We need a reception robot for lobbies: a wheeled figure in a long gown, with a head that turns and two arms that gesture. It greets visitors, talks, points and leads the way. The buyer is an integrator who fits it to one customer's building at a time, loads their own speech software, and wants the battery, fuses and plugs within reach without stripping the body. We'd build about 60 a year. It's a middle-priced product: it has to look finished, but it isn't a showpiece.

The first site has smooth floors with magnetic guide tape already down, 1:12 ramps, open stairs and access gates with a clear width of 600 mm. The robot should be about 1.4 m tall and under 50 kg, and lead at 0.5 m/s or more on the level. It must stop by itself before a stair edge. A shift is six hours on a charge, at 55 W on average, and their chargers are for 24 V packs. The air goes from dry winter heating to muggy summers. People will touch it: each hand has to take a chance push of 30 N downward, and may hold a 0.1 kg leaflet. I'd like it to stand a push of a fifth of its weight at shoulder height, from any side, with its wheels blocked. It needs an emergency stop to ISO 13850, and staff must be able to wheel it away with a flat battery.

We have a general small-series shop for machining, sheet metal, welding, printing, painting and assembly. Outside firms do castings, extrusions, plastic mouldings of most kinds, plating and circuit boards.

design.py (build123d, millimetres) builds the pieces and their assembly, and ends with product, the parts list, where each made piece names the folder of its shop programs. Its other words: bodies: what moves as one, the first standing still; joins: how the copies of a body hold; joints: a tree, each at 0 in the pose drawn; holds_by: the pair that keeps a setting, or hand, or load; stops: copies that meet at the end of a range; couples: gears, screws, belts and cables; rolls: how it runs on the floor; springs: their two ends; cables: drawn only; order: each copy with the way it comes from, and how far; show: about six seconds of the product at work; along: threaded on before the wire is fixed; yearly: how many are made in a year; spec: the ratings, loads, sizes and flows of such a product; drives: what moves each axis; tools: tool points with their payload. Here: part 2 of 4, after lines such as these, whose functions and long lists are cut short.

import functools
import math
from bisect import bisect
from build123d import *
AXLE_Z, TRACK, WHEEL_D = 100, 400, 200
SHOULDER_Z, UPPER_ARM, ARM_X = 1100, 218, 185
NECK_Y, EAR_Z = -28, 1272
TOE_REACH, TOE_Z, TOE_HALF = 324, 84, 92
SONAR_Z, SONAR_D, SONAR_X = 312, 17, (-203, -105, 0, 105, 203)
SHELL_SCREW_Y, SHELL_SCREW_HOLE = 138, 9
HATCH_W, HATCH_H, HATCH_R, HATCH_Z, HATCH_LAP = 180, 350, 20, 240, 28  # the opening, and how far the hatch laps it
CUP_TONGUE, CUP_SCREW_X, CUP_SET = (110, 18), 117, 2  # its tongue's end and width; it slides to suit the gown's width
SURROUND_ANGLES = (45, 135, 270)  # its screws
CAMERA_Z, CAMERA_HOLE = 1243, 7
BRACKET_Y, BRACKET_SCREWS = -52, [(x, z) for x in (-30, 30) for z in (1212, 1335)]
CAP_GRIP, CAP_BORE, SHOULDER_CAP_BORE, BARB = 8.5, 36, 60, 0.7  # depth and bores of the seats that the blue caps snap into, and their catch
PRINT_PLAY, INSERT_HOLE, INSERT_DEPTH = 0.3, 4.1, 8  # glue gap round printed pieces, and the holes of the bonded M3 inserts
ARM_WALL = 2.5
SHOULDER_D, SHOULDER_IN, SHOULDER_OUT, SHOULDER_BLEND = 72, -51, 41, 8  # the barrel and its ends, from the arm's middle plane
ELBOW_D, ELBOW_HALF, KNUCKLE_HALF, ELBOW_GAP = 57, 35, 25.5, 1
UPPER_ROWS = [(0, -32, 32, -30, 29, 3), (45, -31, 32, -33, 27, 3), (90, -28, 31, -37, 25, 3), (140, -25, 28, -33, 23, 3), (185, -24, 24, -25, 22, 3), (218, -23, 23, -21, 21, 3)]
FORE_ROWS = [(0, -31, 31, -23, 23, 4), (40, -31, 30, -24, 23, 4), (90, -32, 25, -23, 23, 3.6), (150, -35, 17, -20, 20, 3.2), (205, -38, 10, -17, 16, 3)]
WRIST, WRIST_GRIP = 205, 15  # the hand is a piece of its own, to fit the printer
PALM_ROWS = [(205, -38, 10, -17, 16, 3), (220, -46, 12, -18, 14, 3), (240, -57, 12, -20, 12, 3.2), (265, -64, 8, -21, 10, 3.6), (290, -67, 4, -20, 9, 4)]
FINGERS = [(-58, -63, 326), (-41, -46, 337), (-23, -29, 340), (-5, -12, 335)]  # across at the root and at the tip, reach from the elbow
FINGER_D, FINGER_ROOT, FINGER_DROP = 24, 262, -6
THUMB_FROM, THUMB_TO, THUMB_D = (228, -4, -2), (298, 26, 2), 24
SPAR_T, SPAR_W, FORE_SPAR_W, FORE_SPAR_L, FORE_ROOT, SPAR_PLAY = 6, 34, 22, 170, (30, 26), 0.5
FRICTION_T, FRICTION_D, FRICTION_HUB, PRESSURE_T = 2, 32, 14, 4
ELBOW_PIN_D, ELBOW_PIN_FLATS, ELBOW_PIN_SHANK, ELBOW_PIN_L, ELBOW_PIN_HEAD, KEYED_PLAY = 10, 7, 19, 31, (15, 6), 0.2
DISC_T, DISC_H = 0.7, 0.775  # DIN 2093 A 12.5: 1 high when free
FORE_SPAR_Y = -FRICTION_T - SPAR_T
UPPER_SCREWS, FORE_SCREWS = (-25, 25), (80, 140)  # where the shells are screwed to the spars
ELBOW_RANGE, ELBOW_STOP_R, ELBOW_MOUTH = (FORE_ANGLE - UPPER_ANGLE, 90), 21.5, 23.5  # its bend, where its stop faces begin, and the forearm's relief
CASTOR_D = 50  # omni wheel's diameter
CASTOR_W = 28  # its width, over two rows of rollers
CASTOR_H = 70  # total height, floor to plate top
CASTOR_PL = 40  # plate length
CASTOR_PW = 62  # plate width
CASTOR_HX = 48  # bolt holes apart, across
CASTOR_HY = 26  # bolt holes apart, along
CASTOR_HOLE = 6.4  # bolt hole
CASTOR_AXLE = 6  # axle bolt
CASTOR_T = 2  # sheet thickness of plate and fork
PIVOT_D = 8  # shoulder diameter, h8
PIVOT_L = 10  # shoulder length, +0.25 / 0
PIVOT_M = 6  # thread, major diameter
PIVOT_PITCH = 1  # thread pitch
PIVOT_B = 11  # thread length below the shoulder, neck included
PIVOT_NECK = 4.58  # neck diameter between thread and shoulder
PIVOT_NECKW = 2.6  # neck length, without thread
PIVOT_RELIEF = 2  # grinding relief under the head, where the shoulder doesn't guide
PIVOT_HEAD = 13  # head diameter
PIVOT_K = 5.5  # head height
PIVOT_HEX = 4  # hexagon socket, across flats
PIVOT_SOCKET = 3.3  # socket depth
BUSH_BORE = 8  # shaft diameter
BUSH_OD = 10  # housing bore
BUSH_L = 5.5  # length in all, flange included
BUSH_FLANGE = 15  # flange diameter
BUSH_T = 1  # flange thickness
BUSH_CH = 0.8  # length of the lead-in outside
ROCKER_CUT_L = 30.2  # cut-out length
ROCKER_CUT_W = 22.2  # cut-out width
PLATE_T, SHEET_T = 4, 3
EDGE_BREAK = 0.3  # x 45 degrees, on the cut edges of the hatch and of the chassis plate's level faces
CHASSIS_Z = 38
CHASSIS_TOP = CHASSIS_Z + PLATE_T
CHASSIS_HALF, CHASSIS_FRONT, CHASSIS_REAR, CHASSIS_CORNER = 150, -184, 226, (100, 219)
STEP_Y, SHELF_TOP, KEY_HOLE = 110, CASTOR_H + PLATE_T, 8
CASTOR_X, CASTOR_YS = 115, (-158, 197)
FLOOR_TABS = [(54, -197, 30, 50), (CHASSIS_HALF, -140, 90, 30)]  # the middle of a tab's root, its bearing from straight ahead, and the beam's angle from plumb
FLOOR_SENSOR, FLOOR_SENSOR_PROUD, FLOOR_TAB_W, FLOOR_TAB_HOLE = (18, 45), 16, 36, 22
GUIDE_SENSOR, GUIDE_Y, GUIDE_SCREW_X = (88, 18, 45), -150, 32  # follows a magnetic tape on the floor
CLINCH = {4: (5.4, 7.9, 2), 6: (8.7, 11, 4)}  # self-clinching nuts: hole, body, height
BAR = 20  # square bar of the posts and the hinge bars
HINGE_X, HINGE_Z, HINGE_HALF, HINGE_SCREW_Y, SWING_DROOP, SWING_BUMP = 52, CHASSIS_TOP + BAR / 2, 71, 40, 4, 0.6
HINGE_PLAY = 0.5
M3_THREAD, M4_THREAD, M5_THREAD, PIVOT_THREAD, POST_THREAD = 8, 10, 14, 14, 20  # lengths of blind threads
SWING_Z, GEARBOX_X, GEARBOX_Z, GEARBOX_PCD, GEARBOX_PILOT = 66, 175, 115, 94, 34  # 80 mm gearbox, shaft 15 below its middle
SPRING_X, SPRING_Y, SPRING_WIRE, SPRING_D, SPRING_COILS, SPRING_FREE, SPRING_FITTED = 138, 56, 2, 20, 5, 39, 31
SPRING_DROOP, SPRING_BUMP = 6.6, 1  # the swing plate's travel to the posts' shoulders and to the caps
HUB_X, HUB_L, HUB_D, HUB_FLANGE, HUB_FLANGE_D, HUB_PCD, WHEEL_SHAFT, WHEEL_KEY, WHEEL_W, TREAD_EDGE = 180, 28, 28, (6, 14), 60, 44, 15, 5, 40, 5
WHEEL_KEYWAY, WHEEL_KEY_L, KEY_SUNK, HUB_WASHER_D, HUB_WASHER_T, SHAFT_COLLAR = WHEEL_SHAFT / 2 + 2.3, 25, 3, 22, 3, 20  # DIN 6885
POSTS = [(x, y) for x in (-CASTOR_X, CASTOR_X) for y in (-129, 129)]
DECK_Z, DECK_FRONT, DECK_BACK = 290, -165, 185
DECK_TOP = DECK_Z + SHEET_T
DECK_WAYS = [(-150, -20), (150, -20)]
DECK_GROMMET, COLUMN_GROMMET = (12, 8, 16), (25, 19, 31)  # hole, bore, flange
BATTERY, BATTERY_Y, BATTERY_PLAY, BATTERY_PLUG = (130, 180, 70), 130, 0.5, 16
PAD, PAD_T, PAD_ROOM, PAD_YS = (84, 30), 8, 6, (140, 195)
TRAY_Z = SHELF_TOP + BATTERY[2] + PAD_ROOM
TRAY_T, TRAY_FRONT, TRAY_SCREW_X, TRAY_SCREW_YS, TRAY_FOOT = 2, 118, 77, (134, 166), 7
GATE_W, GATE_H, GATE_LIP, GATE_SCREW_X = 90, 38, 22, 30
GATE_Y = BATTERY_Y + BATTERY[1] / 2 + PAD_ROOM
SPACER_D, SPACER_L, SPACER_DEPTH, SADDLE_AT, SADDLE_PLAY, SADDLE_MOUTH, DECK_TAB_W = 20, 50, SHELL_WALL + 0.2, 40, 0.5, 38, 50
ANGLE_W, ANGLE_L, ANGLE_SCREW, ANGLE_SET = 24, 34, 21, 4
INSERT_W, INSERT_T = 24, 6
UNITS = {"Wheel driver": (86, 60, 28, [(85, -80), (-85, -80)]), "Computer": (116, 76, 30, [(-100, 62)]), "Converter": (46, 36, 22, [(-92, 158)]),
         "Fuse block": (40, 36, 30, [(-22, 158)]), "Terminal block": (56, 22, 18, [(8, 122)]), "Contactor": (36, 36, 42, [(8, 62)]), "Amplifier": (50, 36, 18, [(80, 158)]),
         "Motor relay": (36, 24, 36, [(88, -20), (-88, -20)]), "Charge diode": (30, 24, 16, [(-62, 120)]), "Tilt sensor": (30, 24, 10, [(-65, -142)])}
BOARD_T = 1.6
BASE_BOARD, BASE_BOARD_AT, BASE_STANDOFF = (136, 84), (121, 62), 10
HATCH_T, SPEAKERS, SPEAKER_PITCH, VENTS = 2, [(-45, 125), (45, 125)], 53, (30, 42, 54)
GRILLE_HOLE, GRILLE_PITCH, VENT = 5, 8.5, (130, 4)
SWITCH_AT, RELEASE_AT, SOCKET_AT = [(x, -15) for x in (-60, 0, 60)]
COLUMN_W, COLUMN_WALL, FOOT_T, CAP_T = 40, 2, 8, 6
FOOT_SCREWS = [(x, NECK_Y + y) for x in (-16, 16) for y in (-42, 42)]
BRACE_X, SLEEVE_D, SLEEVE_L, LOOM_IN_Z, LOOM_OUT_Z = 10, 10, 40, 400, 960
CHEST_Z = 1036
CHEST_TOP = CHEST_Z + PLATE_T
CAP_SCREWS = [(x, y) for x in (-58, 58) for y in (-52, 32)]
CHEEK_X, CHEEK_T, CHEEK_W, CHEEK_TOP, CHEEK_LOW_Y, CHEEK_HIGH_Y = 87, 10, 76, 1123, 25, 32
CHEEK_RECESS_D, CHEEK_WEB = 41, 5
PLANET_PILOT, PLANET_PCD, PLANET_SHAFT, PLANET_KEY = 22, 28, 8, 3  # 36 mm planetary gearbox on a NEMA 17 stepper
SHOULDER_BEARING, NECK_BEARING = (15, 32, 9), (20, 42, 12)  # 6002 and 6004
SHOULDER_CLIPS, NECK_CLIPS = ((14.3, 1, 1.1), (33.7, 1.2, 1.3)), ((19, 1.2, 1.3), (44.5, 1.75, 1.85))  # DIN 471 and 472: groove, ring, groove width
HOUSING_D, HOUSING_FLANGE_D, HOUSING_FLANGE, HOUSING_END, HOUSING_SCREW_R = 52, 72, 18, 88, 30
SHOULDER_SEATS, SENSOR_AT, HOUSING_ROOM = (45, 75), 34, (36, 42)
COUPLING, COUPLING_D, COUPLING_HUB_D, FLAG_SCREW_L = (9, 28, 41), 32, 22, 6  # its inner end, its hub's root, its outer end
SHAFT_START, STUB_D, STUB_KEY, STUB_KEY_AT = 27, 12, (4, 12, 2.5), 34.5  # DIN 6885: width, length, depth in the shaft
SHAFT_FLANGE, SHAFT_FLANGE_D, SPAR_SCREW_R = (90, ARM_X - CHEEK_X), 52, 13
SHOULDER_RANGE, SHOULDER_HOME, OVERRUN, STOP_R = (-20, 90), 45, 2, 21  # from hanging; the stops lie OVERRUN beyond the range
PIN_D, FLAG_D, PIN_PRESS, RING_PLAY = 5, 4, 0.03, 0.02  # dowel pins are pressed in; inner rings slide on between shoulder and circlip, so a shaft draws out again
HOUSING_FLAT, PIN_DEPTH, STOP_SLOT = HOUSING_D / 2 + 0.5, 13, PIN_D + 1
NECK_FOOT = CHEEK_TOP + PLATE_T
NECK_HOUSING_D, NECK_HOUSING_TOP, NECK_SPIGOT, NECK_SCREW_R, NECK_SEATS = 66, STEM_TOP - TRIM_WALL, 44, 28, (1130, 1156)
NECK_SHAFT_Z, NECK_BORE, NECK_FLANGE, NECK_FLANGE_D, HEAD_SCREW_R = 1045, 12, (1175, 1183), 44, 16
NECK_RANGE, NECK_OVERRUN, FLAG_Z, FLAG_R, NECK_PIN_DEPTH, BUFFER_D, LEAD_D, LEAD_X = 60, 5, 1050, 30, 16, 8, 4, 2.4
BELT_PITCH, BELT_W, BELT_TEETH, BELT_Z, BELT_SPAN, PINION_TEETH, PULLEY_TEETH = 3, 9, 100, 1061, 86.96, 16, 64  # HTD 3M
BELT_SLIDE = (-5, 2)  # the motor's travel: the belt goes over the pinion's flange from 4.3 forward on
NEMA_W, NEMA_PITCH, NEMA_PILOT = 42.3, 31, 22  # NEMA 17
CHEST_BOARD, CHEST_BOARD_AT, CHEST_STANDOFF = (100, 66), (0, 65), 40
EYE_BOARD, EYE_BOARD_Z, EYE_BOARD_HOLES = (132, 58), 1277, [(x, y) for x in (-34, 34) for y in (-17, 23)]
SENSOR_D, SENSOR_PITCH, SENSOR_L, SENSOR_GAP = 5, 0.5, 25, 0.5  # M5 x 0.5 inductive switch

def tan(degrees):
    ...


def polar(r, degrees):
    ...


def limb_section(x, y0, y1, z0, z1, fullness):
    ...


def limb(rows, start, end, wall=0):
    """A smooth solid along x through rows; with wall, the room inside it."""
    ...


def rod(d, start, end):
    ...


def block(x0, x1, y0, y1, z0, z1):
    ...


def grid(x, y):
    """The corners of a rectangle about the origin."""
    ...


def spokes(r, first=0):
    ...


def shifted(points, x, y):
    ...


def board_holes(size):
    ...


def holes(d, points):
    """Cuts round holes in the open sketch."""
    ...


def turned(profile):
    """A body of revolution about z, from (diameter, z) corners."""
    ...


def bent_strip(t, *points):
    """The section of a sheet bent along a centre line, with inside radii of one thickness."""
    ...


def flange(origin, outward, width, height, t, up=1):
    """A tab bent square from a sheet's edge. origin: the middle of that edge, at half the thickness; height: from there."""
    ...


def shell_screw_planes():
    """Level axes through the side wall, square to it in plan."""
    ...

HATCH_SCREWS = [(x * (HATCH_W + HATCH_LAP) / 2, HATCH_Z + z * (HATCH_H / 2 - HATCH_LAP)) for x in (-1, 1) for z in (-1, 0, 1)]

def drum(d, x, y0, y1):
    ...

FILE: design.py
def make_left_upper_arm():
    inner_d, (least, most) = SHOULDER_D - 2 * ARM_WALL, ELBOW_RANGE
    with BuildPart() as arm:
        add([limb(UPPER_ROWS, 0, UPPER_ARM), drum(SHOULDER_D, 0, SHOULDER_IN, SHOULDER_OUT)])
        fillet(arm.edges().filter_by(GeomType.BSPLINE).filter_by(lambda e: e.bounding_box().max.X < SHOULDER_D), SHOULDER_BLEND)
        add(drum(ELBOW_D, UPPER_ARM, -KNUCKLE_HALF, KNUCKLE_HALF))
        room = limb(UPPER_ROWS, 10, UPPER_ARM - 10, ARM_WALL).cut(*[block(x, x + 3, -13, 19, -50, 50) for x in (110, 180)])  # two ribs guide the spar
        add(room, mode=Mode.SUBTRACT)
        add([drum(inner_d, 0, SHOULDER_IN, SHOULDER_OUT - CAP_GRIP), drum(SHOULDER_CAP_BORE, 0, 0, SHOULDER_OUT)], mode=Mode.SUBTRACT)
        add(drum(ELBOW_D - 2 * ARM_WALL, UPPER_ARM, -KNUCKLE_HALF, KNUCKLE_HALF), mode=Mode.SUBTRACT)
        with BuildSketch(Plane.XZ.offset(SPAR_PLAY)):  # thickens the knuckle at the elbow's stops
            with Locations((UPPER_ARM, 0)):
                Circle(ELBOW_D / 2 - 1)
                Circle(ELBOW_STOP_R, mode=Mode.SUBTRACT)
        extrude(amount=2 - FORE_SPAR_Y)
        with BuildSketch(Plane.XZ.offset(-SPAR_T)):  # the web that the spar is screwed to
            Circle(SHOULDER_D / 2 - 1)
            Circle(18.5, mode=Mode.SUBTRACT)
            with Locations(*[(x, 0) for x in UPPER_SCREWS]):
                Circle(2.25, mode=Mode.SUBTRACT)
        extrude(amount=-5)
        add(block(40, UPPER_ARM + 40, -SPAR_PLAY, SPAR_T + SPAR_PLAY, -SPAR_W / 2 - SPAR_PLAY, SPAR_W / 2 + SPAR_PLAY), mode=Mode.SUBTRACT)
        with BuildSketch(Plane.XZ):  # the slot that the forearm's spar swings in; its ends are the elbow's stops
            low, high = Vector(*polar(FORE_ROOT[1] / 2, least - 90)), Vector(*polar(FORE_ROOT[1] / 2, most + 90))
            with Locations((UPPER_ARM, 0)):
                Polygon(low, low + Vector(*polar(45, least)), high + Vector(*polar(45, most)), high, align=None)
        extrude(amount=SPAR_PLAY - FORE_SPAR_Y, mode=Mode.SUBTRACT)
    return arm.part


def make_right_upper_arm():
    return mirror(make_left_upper_arm(), Plane.XZ)


def wrist_spigot(play):
    """Bonds the hand into the forearm."""
    x, inner, outer, under, top, fullness = FORE_ROWS[-1]
    wall = ARM_WALL + play
    section = limb_section(x + 0.5, inner + wall + 1.5, outer - wall, under + wall, top - wall, fullness)
    return Solid.extrude(Face(section), (-WRIST_GRIP - 1, 0, 0))


def make_left_forearm():
    gap, half, middle = KNUCKLE_HALF + ELBOW_GAP, FORE_SPAR_W / 2, FORE_SPAR_Y + SPAR_T / 2
    with BuildPart() as arm:
        add([limb(FORE_ROWS, 2, WRIST), drum(ELBOW_D, 0, -ELBOW_HALF, ELBOW_HALF)])
        keel = block(FORE_SCREWS[0] - 15, FORE_SCREWS[1] + 15, middle - 6, middle + 6, -40, 2 - half)
        room = limb(FORE_ROWS, 12, WRIST - WRIST_GRIP, ARM_WALL).fuse(wrist_spigot(0)).cut(keel, *[block(x, x + 3, middle - 8, middle + 8, -40, 40) for x in (55, 160)])
        add(room.cut(drum(ELBOW_D, 0, gap - 1, 50), drum(ELBOW_D, 0, -50, 1 - gap)), mode=Mode.SUBTRACT)
        add([drum(ELBOW_D + 2 * ELBOW_GAP, 0, -gap, gap), block(0, ELBOW_MOUTH, -gap, gap, 0, 40), drum(CAP_BORE, 0, -50, 50)], mode=Mode.SUBTRACT)
        add(block(0, FORE_SPAR_L + 1, FORE_SPAR_Y - SPAR_PLAY, FORE_SPAR_Y + SPAR_T + SPAR_PLAY, -half, half + SPAR_PLAY), mode=Mode.SUBTRACT)
        add([rod(3.4, (x, middle, -half), (x, middle, -40)) for x in FORE_SCREWS], mode=Mode.SUBTRACT)
        add([rod(6.5, (x, middle, -half - 4), (x, middle, -40)) for x in FORE_SCREWS], mode=Mode.SUBTRACT)
    return arm.part


def make_right_forearm():
    return mirror(make_left_forearm(), Plane.XZ)


def digit(root, tip, root_d, tip_d):
    """A tapering finger with round ends."""
    root, tip = Vector(root), Vector(tip)
    length = (tip - root).length
    with BuildPart() as finger:
        with BuildSketch(Plane.XZ):
            with BuildLine():
                side = Line((root_d / 2, 0), (tip_d / 2, length - tip_d / 2))
                RadiusArc(side @ 1, (0, length), -tip_d / 2)
                Line((0, length), (0, -root_d / 2))
                RadiusArc((0, -root_d / 2), side @ 0, -root_d / 2)
            make_face()
        revolve(axis=Axis.Z)
    return finger.part.moved(Plane(root, z_dir=tip - root).location)


def make_left_hand():
    with BuildPart() as hand:
        add(limb(PALM_ROWS, WRIST, PALM_ROWS[-1][0]))
        for root, tip, reach in FINGERS:
            add(digit((FINGER_ROOT, root, FINGER_DROP), (reach, tip, FINGER_DROP), FINGER_D, FINGER_D - 4))
        add(digit(THUMB_FROM, THUMB_TO, THUMB_D, THUMB_D - 2))
        add(wrist_spigot(PRINT_PLAY))
        add(limb(PALM_ROWS, WRIST + 8, FINGER_ROOT - 8, 7).fuse(rod(14, (WRIST - WRIST_GRIP - 1, -14, 0), (WRIST + 12, -14, 0))), mode=Mode.SUBTRACT)
    return hand.part


def make_right_hand():
    return mirror(make_left_hand(), Plane.XZ)


# ================================================================ chassis and frame, all
def both_sides(points):
    return [(side * x, y) for side in (1, -1) for x, y in points]


HINGE_SCREWS = both_sides([(HINGE_X, y) for y in (-HINGE_SCREW_Y, HINGE_SCREW_Y)])
SPRINGS = both_sides([(SPRING_X, y) for y in (-SPRING_Y, SPRING_Y)])
CASTOR_SPOTS = both_sides([(CASTOR_X, y) for y in CASTOR_YS])
CASTOR_SCREWS = [screw for spot in CASTOR_SPOTS for screw in shifted(grid(CASTOR_HX, CASTOR_HY), *spot)]
GUIDE_SCREWS = both_sides([(GUIDE_SCREW_X, GUIDE_Y)])
TRAY_SCREWS = both_sides([(TRAY_SCREW_X, y) for y in TRAY_SCREW_YS])
GATE_SCREWS = both_sides([(GATE_SCREW_X, GATE_LIP - 9)])  # across, and up from the tray's ceiling
BASE_STANDOFFS, CHEST_STANDOFFS = shifted(board_holes(BASE_BOARD), *BASE_BOARD_AT), shifted(board_holes(CHEST_BOARD), *CHEST_BOARD_AT)
GEARBOX_SCREWS = shifted(spokes(GEARBOX_PCD / 2, 45), 0, GEARBOX_Z)
UNIT_SCREWS = [(x + end * (length / 2 + 5), y) for length, _, _, places in UNITS.values() for x, y in places for end in (-1, 1)]


def floor_tab_roots():
    """Where the floor sensors' tabs leave the plate, at half its thickness: x points outward and y up. Left toe, left side, right toe, right side."""
    ways = [(side * x, y, Vector(*polar(1, side * bearing - 90)), tilt) for side in (1, -1) for x, y, bearing, tilt in FLOOR_TABS]
    return [(Plane((x, y, CASTOR_H + PLATE_T / 2), x_dir=way, z_dir=way.cross(Vector(0, 0, 1))), tilt) for x, y, way, tilt in ways]


def tab_point(tilt, along):
    """A point on a tab's centre line, along from the corner of its bend."""
    return Vector(1.5 * PLATE_T * tan(tilt / 2), 0) + Vector(*polar(along, tilt))


def floor_sensor_planes():
    """In the middle of the tabs' holes; the beams run along -z."""
    return [Plane(root.from_local_coords(tab_point(tilt, FLOOR_TAB_HOLE)), x_dir=root.z_dir, z_dir=root.y_dir.rotate(Axis((0, 0, 0), root.z_dir), tilt)) for root, tilt in floor_tab_roots()]


def floor_tab(root, tilt):
    with BuildPart() as tab:
        with BuildSketch(root):
            add(bent_strip(PLATE_T, (-1, 0), *[tuple(tab_point(tilt, along))[:2] for along in (0, FLOOR_TAB_HOLE + FLOOR_TAB_W / 2 - 2)]))
        extrude(amount=FLOOR_TAB_W / 2, both=True)
        fillet(tab.edges().filter_by(lambda e: abs(e.length - PLATE_T) < 0.01 and e.center().Z > SHELF_TOP + 10), 5)
    return tab.part


def make_chassis_plate():
    low, high = CHASSIS_Z + PLATE_T / 2, CASTOR_H + PLATE_T / 2
    toe_x, toe_y, bearing, _ = FLOOR_TABS[0]
    toe = [(toe_x + (y - toe_y) / tan(bearing), y) for y in (2 * toe_y - CHASSIS_FRONT, CHASSIS_FRONT)]
    side = [*toe, (CHASSIS_HALF, CHASSIS_FRONT), (CHASSIS_HALF, CHASSIS_CORNER[1]), (CHASSIS_CORNER[0], CHASSIS_REAR)]
    with BuildPart() as plate:
        with BuildSketch(Plane.YZ):
            add(bent_strip(PLATE_T, (-TOE_REACH, high), (-STEP_Y, high), (-STEP_Y, low), (STEP_Y, low), (STEP_Y, high), (TOE_REACH, high)))
        extrude(amount=TRACK / 2, both=True)
        with BuildSketch() as outline:
            Polygon(*side, *[(-x, y) for x, y in side[::-1]], align=None)
            fillet(outline.vertices(), 10)
            holes(9, POSTS + FOOT_SCREWS)
            holes(6.6, HINGE_SCREWS + SPRINGS)
            holes(CLINCH[6][0], CASTOR_SCREWS)
            holes(5.5, TRAY_SCREWS)
            holes(4.5, GUIDE_SCREWS)
        extrude(amount=SHELF_TOP + 1, mode=Mode.INTERSECT)
        add([floor_tab(*root) for root in floor_tab_roots()])
        with BuildSketch(*floor_sensor_planes()):
            Circle(FLOOR_SENSOR[0] / 2 + 0.15)
        extrude(amount=PLATE_T, both=True, mode=Mode.SUBTRACT)
        add([rod(KEY_HOLE, (x, -STEP_Y - PLATE_T, HINGE_Z), (x, STEP_Y + PLATE_T, HINGE_Z)) for x in (-HINGE_X, HINGE_X)], mode=Mode.SUBTRACT)  # a key reaches the pivot screws
    return plate.part


def hat(t, half, height, foot, width):
    """A strip bent to a top hat, with the middle of its feet on z = t / 2; half and height are to its centre line."""
    with BuildPart() as strip:
        with BuildSketch(Plane.XZ):
            add(bent_strip(t, (-foot, t / 2), (-half, t / 2), (-half, height), (half, height), (half, t / 2), (foot, t / 2)))
        extrude(amount=width / 2, both=True)
        fillet(strip.edges().filter_by(Axis.Z).filter_by(lambda e: abs(e.center().X) > foot - 0.1), 5)
    return strip.part


def make_hinge_bar():
    half = HINGE_HALF - HINGE_PLAY
    with BuildPart() as bar:
        Box(BAR, 2 * half, BAR)
        with Locations((0, -HINGE_SCREW_Y), (0, HINGE_SCREW_Y)):
            Hole(3)
        add([rod(6, (0, end * half, 0), (0, end * (half - PIVOT_THREAD), 0)) for end in (-1, 1)], mode=Mode.SUBTRACT)
    return bar.part


def make_swing_plate():
    """Carries a gearmotor and hinges on its two ears; drawn for the left side, and turned round for the right."""
    t, half, inner, outer = SHEET_T, HINGE_HALF + 1 - SHEET_T, HINGE_X - 14, GEARBOX_X - SHEET_T
    with BuildPart() as plate:
        with BuildSketch(Plane.XY.offset(SWING_Z)) as outline:
            with Locations(((inner + outer) / 2, 0)):
                Rectangle(outer - inner, 2 * half)
            fillet(outline.vertices().group_by(Axis.X)[-1], 8)
            holes(13, SPRINGS[:2])
            with Locations((90, 0)):
                RectangleRounded(50, 56, 10, mode=Mode.SUBTRACT)
        extrude(amount=t)
        add(flange((outer, 0, SWING_Z + t / 2), (1, 0, 0), 90, GEARBOX_Z + 44 - SWING_Z, t))
        add([flange((HINGE_X, side * half, SWING_Z + t / 2), (0, side, 0), 28, SWING_Z + t / 2 - HINGE_Z + 8.5, t, -1) for side in (-1, 1)])
        add(rod(BUSH_OD, (HINGE_X, -90, HINGE_Z), (HINGE_X, 90, HINGE_Z)), mode=Mode.SUBTRACT)
        with BuildSketch(Plane.YZ.offset(GEARBOX_X)):
            with Locations((0, AXLE_Z)):
                Circle(GEARBOX_PILOT / 2 + 0.15)
            with Locations(*GEARBOX_SCREWS):
                Circle(2.75)
        extrude(amount=t, mode=Mode.SUBTRACT)
    return plate.part


def sleeve(bore, length, c=0.5):
    """The inside of a plain bore with both mouths broken, from z = 0 up."""
    return [(bore + 2 * c, 0), (bore, c), (bore, length - c), (bore + 2 * c, length)]


# Turned pieces: (outside, inside), each as (diameter, z) corners from the low end up.
POST_SHOULDER = SWING_Z - SPRING_DROOP - CHASSIS_TOP
POST_L, SPRING_CAP_L = POST_SHOULDER + SPRING_DROOP + SHEET_T + SPRING_BUMP, SPRING_FITTED - SPRING_BUMP + 3
SPRING_POST = [(17, 0), (18, 0.5), (18, POST_SHOULDER), (10, POST_SHOULDER), (10, POST_L - 0.3), (9.4, POST_L)], [(6.5, 0), (6.5, POST_L)]
SPRING_CAP = [(21, 0), (22, 0.5), (22, 3), (15.5, 3), (15.5, SPRING_CAP_L - 0.3), (14.9, SPRING_CAP_L)], [(6.5, 0), (6.5, SPRING_CAP_L)]
SPACER_SPIGOT, SPACER_BORE, SHELL_WASHER_T = SHELL_SCREW_HOLE - 0.1, 6.4, 1.6  # ISO 7089 M6
SPACER_END = SPACER_L + SPACER_DEPTH + 0.5  # the screw clamps its washer on the spigot, so the nylon doesn't creep; the wall is bonded to the shoulder
SHELL_SPACER = ([(SPACER_D - 1, 0), (SPACER_D, 0.5), (SPACER_D, SPACER_L - 1.5), (SPACER_D - 3, SPACER_L), (SPACER_SPIGOT, SPACER_L), (SPACER_SPIGOT, SPACER_END)],
                [(SPACER_BORE, 0), (SPACER_BORE, SPACER_END)])
WHEEL_HUB = ([(HUB_D - 1, 0), (HUB_D, 0.5), (HUB_D, HUB_FLANGE[0]), (HUB_FLANGE_D - 1, HUB_FLANGE[0]), (HUB_FLANGE_D, HUB_FLANGE[0] + 0.5), (HUB_FLANGE_D, HUB_FLANGE[1] - 0.5),
              (HUB_FLANGE_D - 1, HUB_FLANGE[1]), (HUB_D, HUB_FLANGE[1]), (HUB_D, HUB_L - 0.5), (HUB_D - 1, HUB_L)], sleeve(WHEEL_SHAFT, HUB_L))
FRICTION_BUSH = ([(FRICTION_D, 0), (FRICTION_D, FRICTION_T), (FRICTION_HUB - 0.1, FRICTION_T), (FRICTION_HUB - 0.1, FRICTION_T + 2.3), (FRICTION_HUB - 0.9, FRICTION_T + 2.7)],
                 [(ELBOW_PIN_D + 0.1, 0), (ELBOW_PIN_D + 0.1, FRICTION_T + 2.7)])
ELBOW_PIN = [(ELBOW_PIN_HEAD[0], -ELBOW_PIN_HEAD[1]), (ELBOW_PIN_HEAD[0], 0), (ELBOW_PIN_D, 0), (ELBOW_PIN_D, ELBOW_PIN_SHANK - 0.5), (ELBOW_PIN_D - 1, ELBOW_PIN_SHANK),
             (6, ELBOW_PIN_SHANK), (6, ELBOW_PIN_L - 0.8), (4.4, ELBOW_PIN_L)]


def turned_piece(outside, inside):
    return turned([*outside, *inside[::-1]])


def make_spring_post():
    return turned_piece(*SPRING_POST)


def make_spring_cap():
    return turned_piece(*SPRING_CAP)


def make_shell_spacer():
    return turned_piece(*SHELL_SPACER)


def make_friction_bush():
    return turned_piece(*FRICTION_BUSH)


def make_spring():
    return turned([(SPRING_D, 0), (SPRING_D, SPRING_FITTED), (SPRING_D - 2 * SPRING_WIRE, SPRING_FITTED), (SPRING_D - 2 * SPRING_WIRE, 0)])


def make_wheel_hub():
    with BuildPart() as hub:
        add(turned_piece(*WHEEL_HUB))
        add(block(0, WHEEL_KEYWAY, -WHEEL_KEY / 2, WHEEL_KEY / 2, 0, HUB_L), mode=Mode.SUBTRACT)
        with Locations(*spokes(HUB_PCD / 2, 45)):
            Hole(2.5)
    return hub.part


def make_battery_tray():
    """Stands upturned over the battery. The tab on its tongue stops the battery, and its rear lip takes the gate."""
    t, front, back = TRAY_T, BATTERY_Y - BATTERY[1] / 2 - PAD_ROOM + TRAY_T, GATE_Y - 2 * TRAY_T
    roof = TRAY_Z + t / 2
    with BuildPart() as tray:
        with Locations((0, (TRAY_FRONT + back) / 2, SHELF_TOP)):
            add(hat(t, BATTERY[0] / 2 + BATTERY_PLAY + t / 2, roof - SHELF_TOP, TRAY_SCREW_X + TRAY_FOOT, back - TRAY_FRONT))
        add(block(-GATE_W / 2, GATE_W / 2, front, TRAY_FRONT, TRAY_Z, TRAY_Z + t))
        add([flange((0, front, roof), (0, -1, 0), GATE_W, GATE_H, t, -1), flange((0, back, roof), (0, 1, 0), GATE_W, GATE_LIP - t / 2, t)])
        add([rod(5.5, (x, y, SHELF_TOP), (x, y, SHELF_TOP + t)) for x, y in TRAY_SCREWS], mode=Mode.SUBTRACT)
        add([rod(CLINCH[4][0], (x, GATE_Y - t, TRAY_Z + z), (x, GATE_Y, TRAY_Z + z)) for x, z in GATE_SCREWS], mode=Mode.SUBTRACT)
    return tray.part


def make_battery_gate():
    with BuildPart() as gate:
        with BuildSketch():
            with Locations((0, (GATE_LIP - GATE_H) / 2)):
                RectangleRounded(GATE_W, GATE_H + GATE_LIP, 5)
            holes(5, GATE_SCREWS)
        extrude(amount=TRAY_T)
    return gate.part


def make_battery_pad():
    """Soft and self-adhesive; the battery squeezes it by a quarter."""
    with BuildPart() as pad:
        with BuildSketch():
            RectangleRounded(*PAD, 4)
        extrude(amount=PAD_T)
    return pad.part


def make_post():
    length = DECK_Z - SHELF_TOP
    with BuildPart() as post:
        Box(BAR, BAR, length, align=(Align.CENTER, Align.CENTER, Align.MIN))
        add([rod(8, (0, 0, 0), (0, 0, POST_THREAD)), rod(8, (0, 0, length), (0, 0, length - POST_THREAD))], mode=Mode.SUBTRACT)
    return post.part


def deck_tabs():
    """The outer faces of the four saddles that carry the base shell; x is up."""
    return [plane.offset(-SPACER_DEPTH - SADDLE_AT) for plane in shell_screw_planes()]


def spacer_ends():
    return [plane.offset(-SPACER_DEPTH - SPACER_L) for plane in shell_screw_planes()]


ANGLE_SCREWS = [tuple(plane.offset(-ANGLE_SCREW).origin)[:2] for plane in spacer_ends()]


def make_shell_angle():
    t, axis = SHEET_T, SONAR_Z - DECK_TOP
    with BuildPart() as angle:
        with BuildSketch() as foot:
            with Locations((-ANGLE_L / 2 - t, 0)):
                Rectangle(ANGLE_L - 2 * t, ANGLE_W)
            fillet(foot.vertices().group_by(Axis.X)[0], 5)
            with Locations((-ANGLE_SCREW, 0)):
                SlotCenterToCenter(2 * ANGLE_SET, 6.6, mode=Mode.SUBTRACT)
        extrude(amount=t)
        add(flange((-2 * t, 0, t / 2), (1, 0, 0), ANGLE_W, axis + 11 - t / 2, t))
        add(rod(CLINCH[6][0], (-t, 0, axis), (0, 0, axis)), mode=Mode.SUBTRACT)
    return angle.part


def make_deck():
    t, middle, brace_y = SHEET_T, DECK_Z + SHEET_T / 2, NECK_Y + COLUMN_W / 2 + 2 * SHEET_T
    roots = [(plane.offset(-2 * t).origin, plane.z_dir) for plane in deck_tabs()]
    side = [p + Vector(-n.Y, n.X) * s for p, n in roots[:2] for s in (-DECK_TAB_W / 2 - 8, DECK_TAB_W / 2 + 8)]
    side = [(150, DECK_FRONT), *[(p.X, p.Y) for p in side], (150, DECK_BACK)]
    with BuildPart() as deck:
        with BuildSketch(Plane.XY.offset(DECK_Z)) as outline:
            Polygon(*side, *[(-x, y) for x, y in side[::-1]], align=None)
            with Locations((0, brace_y - 100)):  # the slot that takes the column
                Rectangle(COLUMN_W + 8, 200, mode=Mode.SUBTRACT)
            fillet(outline.vertices().filter_by(lambda v: abs(v.Y) > 140), 8)
            holes(9, POSTS)
            holes(DECK_GROMMET[0], DECK_WAYS)
            holes(CLINCH[6][0], ANGLE_SCREWS)
            holes(3, UNIT_SCREWS + BASE_STANDOFFS)
        extrude(amount=t)
        add([flange((p.X, p.Y, middle), n, DECK_TAB_W, SONAR_Z + 12 - middle, t) for p, n in roots])
        add(flange((0, brace_y, middle), (0, -1, 0), COLUMN_W, SONAR_Z + 12 - middle, t))
        with BuildSketch(*deck_tabs()):
            r, rise = (SPACER_D + SADDLE_PLAY) / 2, SADDLE_PLAY / 2
            with Locations((rise, 0)):
                Circle(r)
            Polygon((rise, -r), (12, -SADDLE_MOUTH / 2), (12, SADDLE_MOUTH / 2), (rise, r), align=None)
        extrude(amount=-t, mode=Mode.SUBTRACT)
        add([rod(6.6, (x, brace_y, SONAR_Z), (x, NECK_Y, SONAR_Z)) for x in (-BRACE_X, BRACE_X)], mode=Mode.SUBTRACT)
    return deck.part


def make_shell_insert():
    with BuildPart() as insert:
        with BuildSketch():
            RectangleRounded(INSERT_W, INSERT_W, 4)
            holes(5, [(0, 0)])
        extrude(amount=INSERT_T)
    return insert.part


GRILLES = [hole for at in SPEAKERS for hole in shifted([(0, 0)] + [polar(GRILLE_PITCH * k, 60 * i / k) for k in (1, 2, 3) for i in range(6 * k)], *at)]

def make_hatch():
    with BuildPart() as hatch:
        with BuildSketch():
            RectangleRounded(HATCH_W + 2 * HATCH_LAP, HATCH_H + 2 * HATCH_LAP, 24)
            holes(5.5, shifted(HATCH_SCREWS, 0, -HATCH_Z))
            for x, y in SPEAKERS:
                holes(3.4, shifted(grid(SPEAKER_PITCH, SPEAKER_PITCH), x, y))
            holes(GRILLE_HOLE, GRILLES)
            with Locations(*[(0, y) for y in VENTS]):
                SlotOverall(*VENT, mode=Mode.SUBTRACT)
            with Locations(SWITCH_AT):
                Rectangle(ROCKER_CUT_L + 0.2, ROCKER_CUT_W, mode=Mode.SUBTRACT)
            holes(16.3, [RELEASE_AT, SOCKET_AT])
        extrude(amount=HATCH_T)
        inside, outside = hatch.faces().filter_by(Plane.XY).sort_by(Axis.Z)
        rims = [inside.outer_wire(), outside.outer_wire(), *outside.inner_wires().group_by(SortBy.LENGTH)[-1]]  # the outline on both faces, and the vents
        grilles = outside.edges().filter_by(GeomType.CIRCLE).filter_by(lambda e: abs(2 * e.radius - GRILLE_HOLE) < 0.01)
        chamfer([*grilles, *(edge for rim in rims for edge in rim.edges())], EDGE_BREAK)
    return hatch.part


# ================================================================ column and chest, all
COLUMN_Z = (CHASSIS_TOP + FOOT_T, CHEST_Z - CAP_T)
NECK_STOP = NECK_RANGE + NECK_OVERRUN + math.degrees(math.asin(BUFFER_D / 2 / NECK_SCREW_R))  # the head bracket's two stop edges, from straight behind
NECK_SENSOR, NECK_MOTOR_Y = (0, NECK_Y - FLAG_R), NECK_Y + BELT_SPAN
CHEEK_MIDDLE = CHEEK_X + CHEEK_T / 2
HOUSING_SCREWS = [polar(HOUSING_SCREW_R, a) for a in (60, 120, 240, 300)]
STOP_PINS = [polar(STOP_R, side * (SHOULDER_HOME - sum(SHOULDER_RANGE) / 2) - 90) for side in (1, -1)]
STOP_SWEEP = (SHOULDER_RANGE[1] - SHOULDER_RANGE[0]) / 2 + OVERRUN - math.degrees(0.5 / STOP_R)


def make_column():
    half = COLUMN_W / 2
    with BuildPart() as column:
        with BuildSketch(Plane.XY.offset(COLUMN_Z[0])):
            RectangleRounded(COLUMN_W, COLUMN_W, 2 * COLUMN_WALL)
            RectangleRounded(COLUMN_W - 2 * COLUMN_WALL, COLUMN_W - 2 * COLUMN_WALL, COLUMN_WALL, mode=Mode.SUBTRACT)
        extrude(amount=COLUMN_Z[1] - COLUMN_Z[0])
        for d, y in ((6.6, half), (SLEEVE_D + 0.5, -half)):  # the brace screws clamp the back wall alone, through sleeves
            add([rod(d, (x, 0, SONAR_Z), (x, y, SONAR_Z)) for x in (-BRACE_X, BRACE_X)], mode=Mode.SUBTRACT)
        add([rod(COLUMN_GROMMET[0], (0, 0, z), (0, half, z)) for z in (LOOM_IN_Z, LOOM_OUT_Z)], mode=Mode.SUBTRACT)
    return column.part


def make_column_foot():
    with BuildPart() as foot:
        with BuildSketch():
            with Locations((0, NECK_Y)):
                RectangleRounded(58, 110, 8)
            holes(8, FOOT_SCREWS)
        extrude(amount=FOOT_T)
    return foot.part


def make_column_cap():
    with BuildPart() as cap:
        with BuildSketch():
            with Locations((0, -12)):
                RectangleRounded(138, 110, 11)
            with Locations((0, NECK_MOTOR_Y)):
                RectangleRounded(CHEST_BOARD[0] - 2, NEMA_W - 2 * BELT_SLIDE[0] + 3, 5, mode=Mode.SUBTRACT)  # clears the neck motor and the standoffs' studs
            with Locations((0, NECK_SENSOR[1] - 10)):
                SlotCenterToCenter(20, 8, rotation=90, mode=Mode.SUBTRACT)
            holes(24, [(0, NECK_Y)])
            holes(6, CAP_SCREWS)
        extrude(amount=CAP_T)
    return cap.part


def make_chest_plate():
    side = [(70, -68), (CHEEK_MIDDLE + 8, -40), (CHEEK_MIDDLE + 8, 44), (54, 44), (54, 100)]
    with BuildPart() as plate:
        with BuildSketch() as outline:
            Polygon(*side, *[(-x, y) for x, y in side[::-1]], align=None)
            fillet(outline.vertices(), 5)
            with Locations((0, NECK_MOTOR_Y + sum(BELT_SLIDE) / 2)):  # the neck motor slides to take the belt and to tighten it
                SlotCenterToCenter(BELT_SLIDE[1] - BELT_SLIDE[0], NEMA_PILOT + 0.3, rotation=90, mode=Mode.SUBTRACT)
                with Locations(*grid(NEMA_PITCH, NEMA_PITCH)):
                    SlotCenterToCenter(BELT_SLIDE[1] - BELT_SLIDE[0], 3.4, rotation=90, mode=Mode.SUBTRACT)
            holes(24, [(0, NECK_Y)])
            holes(6.6, CAP_SCREWS)
            holes(5.5, grid(2 * CHEEK_MIDDLE, 2 * CHEEK_LOW_Y))
            holes(SENSOR_D, [NECK_SENSOR])
            holes(3, CHEST_STANDOFFS)
        extrude(amount=PLATE_T)
    return plate.part


def make_neck_plate():
    side = [(30, -66), (52, -30), (76, -30), (80, -40), (CHEEK_MIDDLE + 7, -40), (CHEEK_MIDDLE + 7, 40), (80, 40), (70, 20)]
    with BuildPart() as plate:
        with BuildSketch() as outline:
            Polygon(*side, *[(-x, y) for x, y in side[::-1]], align=None)
            fillet(outline.vertices(), 4)
            with Locations(*both_sides([(CHEEK_X + CHEEK_T + 4.5, 0)])):  # clears the flanges of the shoulder housings
                RectangleRounded(10, 58, 1, mode=Mode.SUBTRACT)
            holes(NECK_SPIGOT + 0.3, [(0, NECK_Y)])
            holes(4.5, shifted(spokes(NECK_SCREW_R), 0, NECK_Y) + grid(2 * CHEEK_MIDDLE, 2 * CHEEK_HIGH_Y))
        extrude(amount=PLATE_T)
    return plate.part


def make_cheek():
    """Takes the gearbox on z = 0 and the bearing housing on its other face; x is up."""
    low, high = CHEST_TOP - SHOULDER_Z, CHEEK_TOP - SHOULDER_Z
    with BuildPart() as cheek:
        add(block(low, high, -CHEEK_W / 2, CHEEK_W / 2, 0, CHEEK_T))
        with Locations((0, 0, CHEEK_T)):
            CounterBoreHole(PLANET_PILOT / 2, CHEEK_RECESS_D / 2, CHEEK_T - CHEEK_WEB)
        for d, points in ((3.2, spokes(PLANET_PCD / 2, 45)), (4, HOUSING_SCREWS)):
            with Locations(*points):
                Hole(d / 2)
        add([rod(5, (low, y, CHEEK_T / 2), (low + M5_THREAD, y, CHEEK_T / 2)) for y in (-CHEEK_LOW_Y, CHEEK_LOW_Y)], mode=Mode.SUBTRACT)
        add([rod(4, (high, y, CHEEK_T / 2), (high - M4_THREAD, y, CHEEK_T / 2)) for y in (-CHEEK_HIGH_Y, CHEEK_HIGH_Y)], mode=Mode.SUBTRACT)
    return cheek.part


def groove(d, z, width):
    """A circlip's groove, as a ring to cut away: d is (seat, floor)."""
    return turned([(d[0], z), (d[1], z), (d[1], z + width), (d[0], z + width)])


SHOULDER_TOP = SHOULDER_SEATS[1] + SHOULDER_BEARING[2]
SHOULDER_SEAT_D, NECK_SEAT_D = SHOULDER_BEARING[0] - RING_PLAY, NECK_BEARING[0] - RING_PLAY
SHOULDER_HOUSING = ([(CHEEK_RECESS_D - 0.85, CHEEK_T - 1.5), (CHEEK_RECESS_D - 0.05, CHEEK_T - 1.1), (CHEEK_RECESS_D - 0.05, CHEEK_T), (HOUSING_FLANGE_D, CHEEK_T),
                     (HOUSING_FLANGE_D, HOUSING_FLANGE - 0.5), (HOUSING_FLANGE_D - 1, HOUSING_FLANGE), (HOUSING_D, HOUSING_FLANGE), (HOUSING_D, HOUSING_END - 0.5), (HOUSING_D - 1, HOUSING_END)],
                    [(HOUSING_ROOM[0], CHEEK_T - 1.5), HOUSING_ROOM, (28, HOUSING_ROOM[1]), (28, SHOULDER_SEATS[0]), (SHOULDER_BEARING[1], SHOULDER_SEATS[0]),
                     (SHOULDER_BEARING[1], HOUSING_END - 0.5), (SHOULDER_BEARING[1] + 1, HOUSING_END)])
SHOULDER_SHAFT = [(STUB_D - 1, SHAFT_START), (STUB_D - RING_PLAY, SHAFT_START + 0.5), (STUB_D - RING_PLAY, COUPLING[2]), (14, COUPLING[2]), (SHOULDER_SEAT_D, COUPLING[2] + 0.5),
                  (SHOULDER_SEAT_D, SHOULDER_TOP), (19, SHOULDER_TOP), (19, SHAFT_FLANGE[0]), (SHAFT_FLANGE_D - 1, SHAFT_FLANGE[0]), (SHAFT_FLANGE_D, SHAFT_FLANGE[0] + 0.5),
                  (SHAFT_FLANGE_D, SHAFT_FLANGE[1]), (14.95, SHAFT_FLANGE[1]), (14.95, SHAFT_FLANGE[1] + 3.5), (14, SHAFT_FLANGE[1] + 4)]
CUP_SCREW_AT = CUP_SCREW_X - CHEEK_X
NECK_TOP = NECK_SEATS[1] + NECK_BEARING[2]
NECK_HOUSING = ([(NECK_SPIGOT - 1, NECK_FOOT - 3), (NECK_SPIGOT, NECK_FOOT - 2.5), (NECK_SPIGOT, NECK_FOOT), (NECK_HOUSING_D, NECK_FOOT), (NECK_HOUSING_D, NECK_HOUSING_TOP - 0.5), (NECK_HOUSING_D - 1, NECK_HOUSING_TOP)],
                [(37, NECK_FOOT - 3), (37, NECK_SEATS[0]), (NECK_BEARING[1], NECK_SEATS[0]), (NECK_BEARING[1], NECK_HOUSING_TOP - 0.5), (NECK_BEARING[1] + 1, NECK_HOUSING_TOP)])
NECK_SHAFT = ([(19, NECK_SHAFT_Z), (NECK_SEAT_D, NECK_SHAFT_Z + 0.5), (NECK_SEAT_D, NECK_TOP), (25, NECK_TOP), (25, NECK_FLANGE[0]),
               (NECK_FLANGE_D - 1, NECK_FLANGE[0]), (NECK_FLANGE_D, NECK_FLANGE[0] + 0.5), (NECK_FLANGE_D, NECK_FLANGE[1]), (19.8, NECK_FLANGE[1]), (19.8, NECK_FLANGE[1] + 2), (18.8, NECK_FLANGE[1] + 2.5)],
              [(NECK_BORE + 2, NECK_SHAFT_Z), (NECK_BORE, NECK_SHAFT_Z + 1), (NECK_BORE, NECK_FLANGE[1] + 1.5), (NECK_BORE + 2, NECK_FLANGE[1] + 2.5)])
NECK_FLAT = (BELT_Z + 6.5, BELT_Z + 16.5, NECK_BEARING[0] / 2 - 1)  # for the pulley's set screw: from, to, distance from the axis


def spacer_tube(bearing, seats):
    """Keeps the outer rings of two bearings apart."""
    d, length = bearing[1] - 0.1, seats[1] - seats[0] - bearing[2]
    return [(d - 0.6, 0), (d, 0.3), (d, length - 0.3), (d - 0.6, length)], [(bearing[1] - 4, 0), (bearing[1] - 4, length)]


def make_shoulder_spacer():
    return turned_piece(*spacer_tube(SHOULDER_BEARING, SHOULDER_SEATS))


def make_neck_spacer():
    return turned_piece(*spacer_tube(NECK_BEARING, NECK_SEATS))


def make_shoulder_housing():
    with BuildPart() as housing:
        add(turned_piece(*SHOULDER_HOUSING))
        add(groove((SHOULDER_BEARING[1] - 1, SHOULDER_CLIPS[1][0]), SHOULDER_TOP, SHOULDER_CLIPS[1][2]), mode=Mode.SUBTRACT)
        with Locations((-HOUSING_FLAT - 10, 0), (HOUSING_FLAT + 10, 0)):  # flats, to pass under the neck surround
            Box(20, HOUSING_FLANGE_D, 60, mode=Mode.SUBTRACT)
        with Locations(*HOUSING_SCREWS):
            Hole(2.25)
        with Locations(*[(x, y, HOUSING_END) for x, y in STOP_PINS]):  # one hole for each side of the robot
            Hole((PIN_D - PIN_PRESS) / 2, PIN_DEPTH + 1)
        add(rod(SENSOR_D, (0, 0, SENSOR_AT), (0, 40, SENSOR_AT)), mode=Mode.SUBTRACT)
        add(rod(4, (-40, 0, CUP_SCREW_AT), (40, 0, CUP_SCREW_AT)), mode=Mode.SUBTRACT)  # the upper thread takes the cup's screw
    return housing.part


def make_shoulder_key():
    width, length, sunk = STUB_KEY
    with BuildPart() as key:
        with BuildSketch(Plane.XZ.offset(STUB_D / 2 - sunk)):
            with Locations((0, STUB_KEY_AT)):
                SlotOverall(length, width, rotation=90)
        extrude(amount=width)
    return key.part


def make_shoulder_shaft():
    with BuildPart() as shaft:
        add(turned([(0, SHAFT_START), *SHOULDER_SHAFT, (0, SHOULDER_SHAFT[-1][1])]))
        add(groove((16, SHOULDER_CLIPS[0][0]), SHOULDER_SEATS[0] - SHOULDER_CLIPS[0][2], SHOULDER_CLIPS[0][2]), mode=Mode.SUBTRACT)
        add(make_shoulder_key(), mode=Mode.SUBTRACT)
        with BuildSketch(Plane.XY.offset(SHAFT_FLANGE[0])):  # the stop pin runs in this slot
            SlotArc(Edge.make_three_point_arc(*[polar(STOP_R, a - 90) for a in (-STOP_SWEEP, 0, STOP_SWEEP)]), STOP_SLOT)
            with Locations(*spokes(SPAR_SCREW_R)):
                Circle(2)
        extrude(amount=SHAFT_FLANGE[1] - SHAFT_FLANGE[0], mode=Mode.SUBTRACT)
    return shaft.part


def make_neck_housing():
    with BuildPart() as housing:
        add(turned_piece(*NECK_HOUSING))
        add(groove((NECK_BEARING[1] - 1, NECK_CLIPS[1][0]), NECK_TOP, NECK_CLIPS[1][2]), mode=Mode.SUBTRACT)
        add([rod(4, (x, y, NECK_FOOT), (x, y, NECK_FOOT + M4_THREAD)) for x, y in spokes(NECK_SCREW_R)], mode=Mode.SUBTRACT)
        with Locations(*[(*polar(NECK_SCREW_R, a), NECK_HOUSING_TOP) for a in SURROUND_ANGLES]):
            Hole(1.5, M3_THREAD)
        with Locations((0, NECK_SCREW_R, NECK_HOUSING_TOP)):  # for the stop pin
            Hole((PIN_D - PIN_PRESS) / 2, NECK_PIN_DEPTH + 1)
    return housing.part


def make_neck_shaft():
    with BuildPart() as shaft:
        add(turned_piece(*NECK_SHAFT))
        add(groove((21, NECK_CLIPS[0][0]), NECK_SEATS[0] - NECK_CLIPS[0][2], NECK_CLIPS[0][2]), mode=Mode.SUBTRACT)
        add(block(-10, 10, -12, -NECK_FLAT[2], *NECK_FLAT[:2]), mode=Mode.SUBTRACT)
        add(rod(FLAG_D - PIN_PRESS, (0, 0, FLAG_Z), (0, -12, FLAG_Z)), mode=Mode.SUBTRACT)
        with Locations(*[(x, y, NECK_FLANGE[1]) for x, y in spokes(HEAD_SCREW_R, 45)]):
            Hole(2, NECK_FLANGE[1] - NECK_FLANGE[0])
    return shaft.part


CAMERA_SCREWS = [(x, CAMERA_Z) for x in (-12, 12)]
EYE_PLUG_Z = EYE_BOARD_Z + 14


def make_head_bracket():
    t, z, root, half = SHEET_T, NECK_FLANGE[1], BRACKET_Y + 2 * SHEET_T, 41
    with BuildPart() as bracket:
        with BuildSketch(Plane.XY.offset(z)) as outline:
            Polygon((-half, root), (half, root), (half, half / tan(NECK_STOP)), (0, 0), (-half, half / tan(NECK_STOP)), align=None)
            fillet(outline.vertices().group_by(Axis.Y)[-1], 4)
            Circle(NECK_FLANGE_D / 2)
            holes(20, [(0, 0)])
            holes(4.5, spokes(HEAD_SCREW_R, 45))
        extrude(amount=t)
        add(flange((0, root, z + t / 2), (0, -1, 0), 2 * half, BRACKET_SCREWS[1][1] + 7 - z, t))
        with BuildSketch(Plane.XZ.offset(-BRACKET_Y)):
            for d, points in ((4, BRACKET_SCREWS), (3.4, CAMERA_SCREWS), (3, shifted(EYE_BOARD_HOLES, 0, EYE_BOARD_Z)), (14, [(0, CAMERA_Z)]), (26, [(0, EYE_PLUG_Z)])):
                with Locations(*points):
                    Circle(d / 2)
        extrude(amount=-t, mode=Mode.SUBTRACT)
    return bracket.part


def make_upper_spar():
    tail = UPPER_SCREWS[0] - 6
    with BuildPart() as spar:
        with BuildSketch():
            with Locations(((tail + UPPER_ARM + SPAR_W / 2) / 2, 0)):
                SlotOverall(UPPER_ARM + SPAR_W / 2 - tail, SPAR_W)
            holes(SHOULDER_BEARING[0], [(0, 0)])
            holes(4.5, spokes(SPAR_SCREW_R, 45))
            holes(4, [(x, 0) for x in UPPER_SCREWS])
            holes(FRICTION_HUB, [(UPPER_ARM, 0)])
        extrude(amount=SPAR_T)
    return spar.part


def keyed_hole():
    """Turns with the elbow pin, by its two flats."""
    with BuildSketch() as hole:
        Circle((ELBOW_PIN_D + KEYED_PLAY) / 2)
        Rectangle(2 * ELBOW_PIN_D, ELBOW_PIN_FLATS + KEYED_PLAY, mode=Mode.INTERSECT)
    return hole.sketch


def make_elbow_pin():
    with BuildPart() as pin:
        add(turned([(0, -ELBOW_PIN_HEAD[1]), *ELBOW_PIN, (0, ELBOW_PIN_L)]))
        with BuildSketch():
            with GridLocations(0, ELBOW_PIN_FLATS + ELBOW_PIN_D, 1, 2):
                Rectangle(2 * ELBOW_PIN_D, ELBOW_PIN_D)
        extrude(amount=ELBOW_PIN_SHANK, mode=Mode.SUBTRACT)
    return pin.part


def make_pressure_washer():
    """Keyed to the pin, so that the elbow's turning can't undo the nut."""
    with BuildPart() as plate:
        with BuildSketch():
            Circle(FRICTION_D / 2)
            add(keyed_hole(), mode=Mode.SUBTRACT)
        extrude(amount=PRESSURE_T)
    return plate.part


def make_forearm_spar():
    with BuildPart() as spar:
        with BuildSketch():
            Circle(FRICTION_D / 2)
            with Locations((FORE_SPAR_L / 2, 0)):
                RectangleRounded(FORE_SPAR_L, FORE_SPAR_W, 4)
            with Locations((FORE_ROOT[0] / 2, 0)):  # meets the elbow's stops
                RectangleRounded(*FORE_ROOT, 1.5)
            add(keyed_hole(), mode=Mode.SUBTRACT)
        extrude(amount=SPAR_T)
        add([rod(3, (x, -FORE_SPAR_W / 2, SPAR_T / 2), (x, M3_THREAD - FORE_SPAR_W / 2, SPAR_T / 2)) for x in FORE_SCREWS], mode=Mode.SUBTRACT)
    return spar.part


def bare_board(size, screws):
    with BuildPart() as board:
        with BuildSketch():
            Rectangle(*size)
            holes(3.2, screws)
        extrude(amount=BOARD_T)
    return board.part


def make_base_board():
    return bare_board(BASE_BOARD, board_holes(BASE_BOARD))


def make_chest_board():
    return bare_board(CHEST_BOARD, board_holes(CHEST_BOARD))


LENS_NOTCH = 9


def make_eye_board():
    with BuildPart() as board:
        add(bare_board(EYE_BOARD, EYE_BOARD_HOLES))
        with Locations((0, CAMERA_Z - EYE_BOARD_Z)):
            Hole(LENS_NOTCH)
    return board.part


CAP_HEADS = {3: (5.5, 3, 2.5), 4: (7, 4, 3), 5: (8.5, 5, 4), 6: (10, 6, 5), 8: (13, 8, 6)}  # ISO 4762: head, height, key
BUTTON_HEADS = {3: (5.7, 1.65, 2), 4: (7.6, 2.2, 2.5), 5: (9.5, 2.75, 3), 6: (10.5, 3.3, 4)}  # ISO 7380
LOCK_NUTS = {3: (5.5, 2.4, 4), 5: (8, 4.7, 6.2), 6: (10, 5.2, 7)}  # ISO 10511: flats, thread, height


def socketed(profile, key, depth):
    with BuildPart() as screw:
        add(turned(profile))
        with BuildSketch(Plane.XY.offset(profile[-1][1])):
            RegularPolygon(key / 2, 6, major_radius=False)
        extrude(amount=-depth, mode=Mode.SUBTRACT)
    return screw.part


def shank(d, length):
    return [(0, -length), (0.8 * d, -length), (d, 0.12 * d - length), (d, 0)]


def cap_screw(d, length):
    head, high, key = CAP_HEADS[d]
    return socketed([*shank(d, length), (head, 0), (head, 0.9 * high), (0.9 * head, high), (0, high)], key, 0.55 * high)


def button_screw(d, length):
    head, high, key = BUTTON_HEADS[d]
    return socketed([*shank(d, length), (head, 0), (head, 0.15 * high), (0.85 * head, 0.55 * high), (1.2 * key, high), (0, high)], key, 0.6 * high)


def set_screw(d, length):
    return socketed([*shank(d, length), (0, 0)], d / 2, 0.4 * length)


def washer(bore, d, t):
    return turned([(bore, 0), (d, 0), (d, t), (bore, t)])


def nut(bore, flats, high):
    with BuildPart() as body:
        with BuildSketch():
            RegularPolygon(flats / 2, 6, major_radius=False)
            holes(bore, [(0, 0)])
        extrude(amount=high)
    return body.part


def lock_nut(d):
    flats, steel, high = LOCK_NUTS[d]
    with BuildPart() as lock:
        add([nut(d, flats, steel), turned([(d, steel), (0.94 * flats, steel), (0.8 * flats, high), (d, high)])])
    return lock.part


def clinch_nut(d):
    hole, body, high = CLINCH[d]
    return turned([(d, -0.9), (hole, -0.9), (hole, 0), (body, 0), (body, high), (d, high)])


def make_head_insert():
    return turned([(3, -6), (4, -6), (4, 0), (3, 0)])


def make_disc_spring():
    """As fitted: pressed by three quarters of its cone."""
    return turned([(12.5, 0), (12.5, DISC_T), (6.2, DISC_H), (6.2, DISC_H - DISC_T)])


def standoff(length):
    with BuildPart() as post:
        add([nut(3, 5.5, length), rod(3, (0, 0, -6), (0, 0, length - 6))])
    return post.part


def make_pivot_screw():
    down = (Align.CENTER, Align.CENTER, Align.MAX)
    with BuildPart() as screw:
        with Locations((0, 0, PIVOT_L + PIVOT_K)):
            Cylinder(PIVOT_HEAD / 2, PIVOT_K, align=down)
        chamfer(screw.edges().group_by(Axis.Z)[-1], 0.04 * PIVOT_HEAD)
        with BuildSketch(Plane.XY.offset(PIVOT_L + PIVOT_K)):
            RegularPolygon(PIVOT_HEX / 2, 6, major_radius=False)
        extrude(amount=-PIVOT_SOCKET, mode=Mode.SUBTRACT)
        with Locations((0, 0, PIVOT_L)):
            Cylinder(0.47 * PIVOT_D, PIVOT_RELIEF, align=down)
        with Locations((0, 0, PIVOT_L - PIVOT_RELIEF)):
            Cylinder(PIVOT_D / 2, PIVOT_L - PIVOT_RELIEF, align=down)  # the ground shoulder
        chamfer(screw.edges().group_by(Axis.Z)[0], 0.03 * PIVOT_D)
        Cylinder(PIVOT_NECK / 2, PIVOT_NECKW, align=down)
        with Locations((0, 0, -PIVOT_NECKW)):
            Cylinder(PIVOT_M / 2, PIVOT_B - PIVOT_NECKW, align=down)  # the thread, at its major diameter
        chamfer(screw.edges().group_by(Axis.Z)[0], 0.6 * PIVOT_PITCH)
    return screw.part


def make_pivot_bush():
    with BuildPart() as bush:
        with Locations((0, 0, BUSH_T - BUSH_L)):
            Cylinder(BUSH_OD / 2, BUSH_L, align=(Align.CENTER, Align.CENTER, Align.MIN))
        chamfer(bush.edges().filter_by(GeomType.CIRCLE).sort_by(Axis.Z)[0], BUSH_CH, BUSH_CH * math.tan(math.radians(30)), reference=bush.faces().filter_by(GeomType.CYLINDER)[0])
        Cylinder(BUSH_FLANGE / 2, BUSH_T, align=(Align.CENTER, Align.CENTER, Align.MIN))
        Cylinder(BUSH_BORE / 2, 3 * BUSH_L, mode=Mode.SUBTRACT)
        rims = bush.edges().filter_by(GeomType.CIRCLE)
        chamfer(rims.group_by(Axis.Z)[-1].sort_by(SortBy.RADIUS)[0], 0.3 * BUSH_T)
        fillet(rims.group_by(Axis.Z)[-1].sort_by(SortBy.RADIUS)[-1], 0.2 * BUSH_T)
    return bush.part


def dowel(d, length):
    """With its lead on z = 0."""
    with BuildPart() as pin:
        add(turned([(0, 0), (d - 1.6 * tan(15), 0), (d, 0.8), (d, length), (0, length)]))
        fillet(pin.edges().sort_by(Axis.Z)[-1], 0.08 * d)
    return pin.part


def bearing_rings(bore, outside, width):
    race = bore + 0.318 * (outside - bore)
    return washer(bore, race, width), turned([(outside - 4.5, 0), (outside, 0), (outside, width), (outside - 4.5, width), (outside - 4.5, width - 0.3),
                                              (race + 0.1, width - 0.3), (race + 0.1, 0.3), (outside - 4.5, 0.3)])


def circlip(groove_d, t, other_d):
    """DIN 471 or 472, from the groove's floor to other_d, with its two eyes."""
    eye = (groove_d + other_d) / 4 + math.copysign(0.6, other_d - groove_d)
    with BuildPart() as clip:
        with BuildSketch():
            Circle(max(groove_d, other_d) / 2)
            Circle(min(groove_d, other_d) / 2, mode=Mode.SUBTRACT)
            with Locations((eye, 0)):
                Rectangle(10, 3.3, mode=Mode.SUBTRACT)
            holes(1.4, [(eye - 1, y) for y in (-3.2, 3.2)])
        extrude(amount=t)
    return clip.part


def grommet(hole, bore, outside, t):
    """In a panel from z = 0 down to -t."""
    with BuildPart() as rubber:
        add(turned([(bore, 2), (outside, 2), (outside, 0), (hole, 0), (hole, -t), (outside, -t), (outside, -t - 2), (bore, -t - 2)]))
        for d, r in ((outside, 0.8), (bore, 0.4)):
            fillet(rubber.edges().filter_by(GeomType.CIRCLE).filter_by(lambda e: abs(2 * e.radius - d) < 0.01), r)
    return rubber.part


def make_buffer():
    return washer(PIN_D - 0.2, BUFFER_D, 10)


def make_lead_bush():
    with BuildPart() as bush:
        add(turned([(0, -10), (NECK_BORE - 1, -10), (NECK_BORE + 0.4, -8), (NECK_BORE + 0.4, 0), (17, 0), (17, 2), (0, 2)]))
        with Locations((-LEAD_X, 0), (LEAD_X, 0)):
            Hole(LEAD_D / 2)
    return bush.part


def make_castor_fork():
    """The plate's top face lies on z = 0, and the axle along x."""
    axle, inside = CASTOR_D / 2 - CASTOR_H, CASTOR_W / 2 + 0.2
    with BuildPart() as fork:
        with BuildSketch(Plane.YZ):
            with Locations((0, axle)):
                Circle(1.3 * CASTOR_AXLE)
            with Locations((0, -CASTOR_T / 2)):
                Rectangle(CASTOR_PL - 4, CASTOR_T)
            make_hull()
        extrude(amount=inside + CASTOR_T, both=True)
        Box(2 * inside, CASTOR_PL, 2 * CASTOR_H, mode=Mode.SUBTRACT)
        with BuildSketch():
            RectangleRounded(CASTOR_PW, CASTOR_PL, 5)
            holes(CASTOR_HOLE, grid(CASTOR_HX, CASTOR_HY))
        extrude(amount=-CASTOR_T)
        add(rod(CASTOR_AXLE, (-inside, 0, axle), (inside, 0, axle)))
        for side in (-1, 1):  # bolt head and nut
            with BuildSketch(Plane((side * (inside + CASTOR_T), 0, axle), (0, 1, 0), (side, 0, 0))):
                RegularPolygon(5, 6, major_radius=False)
            extrude(amount=4)
    return fork.part
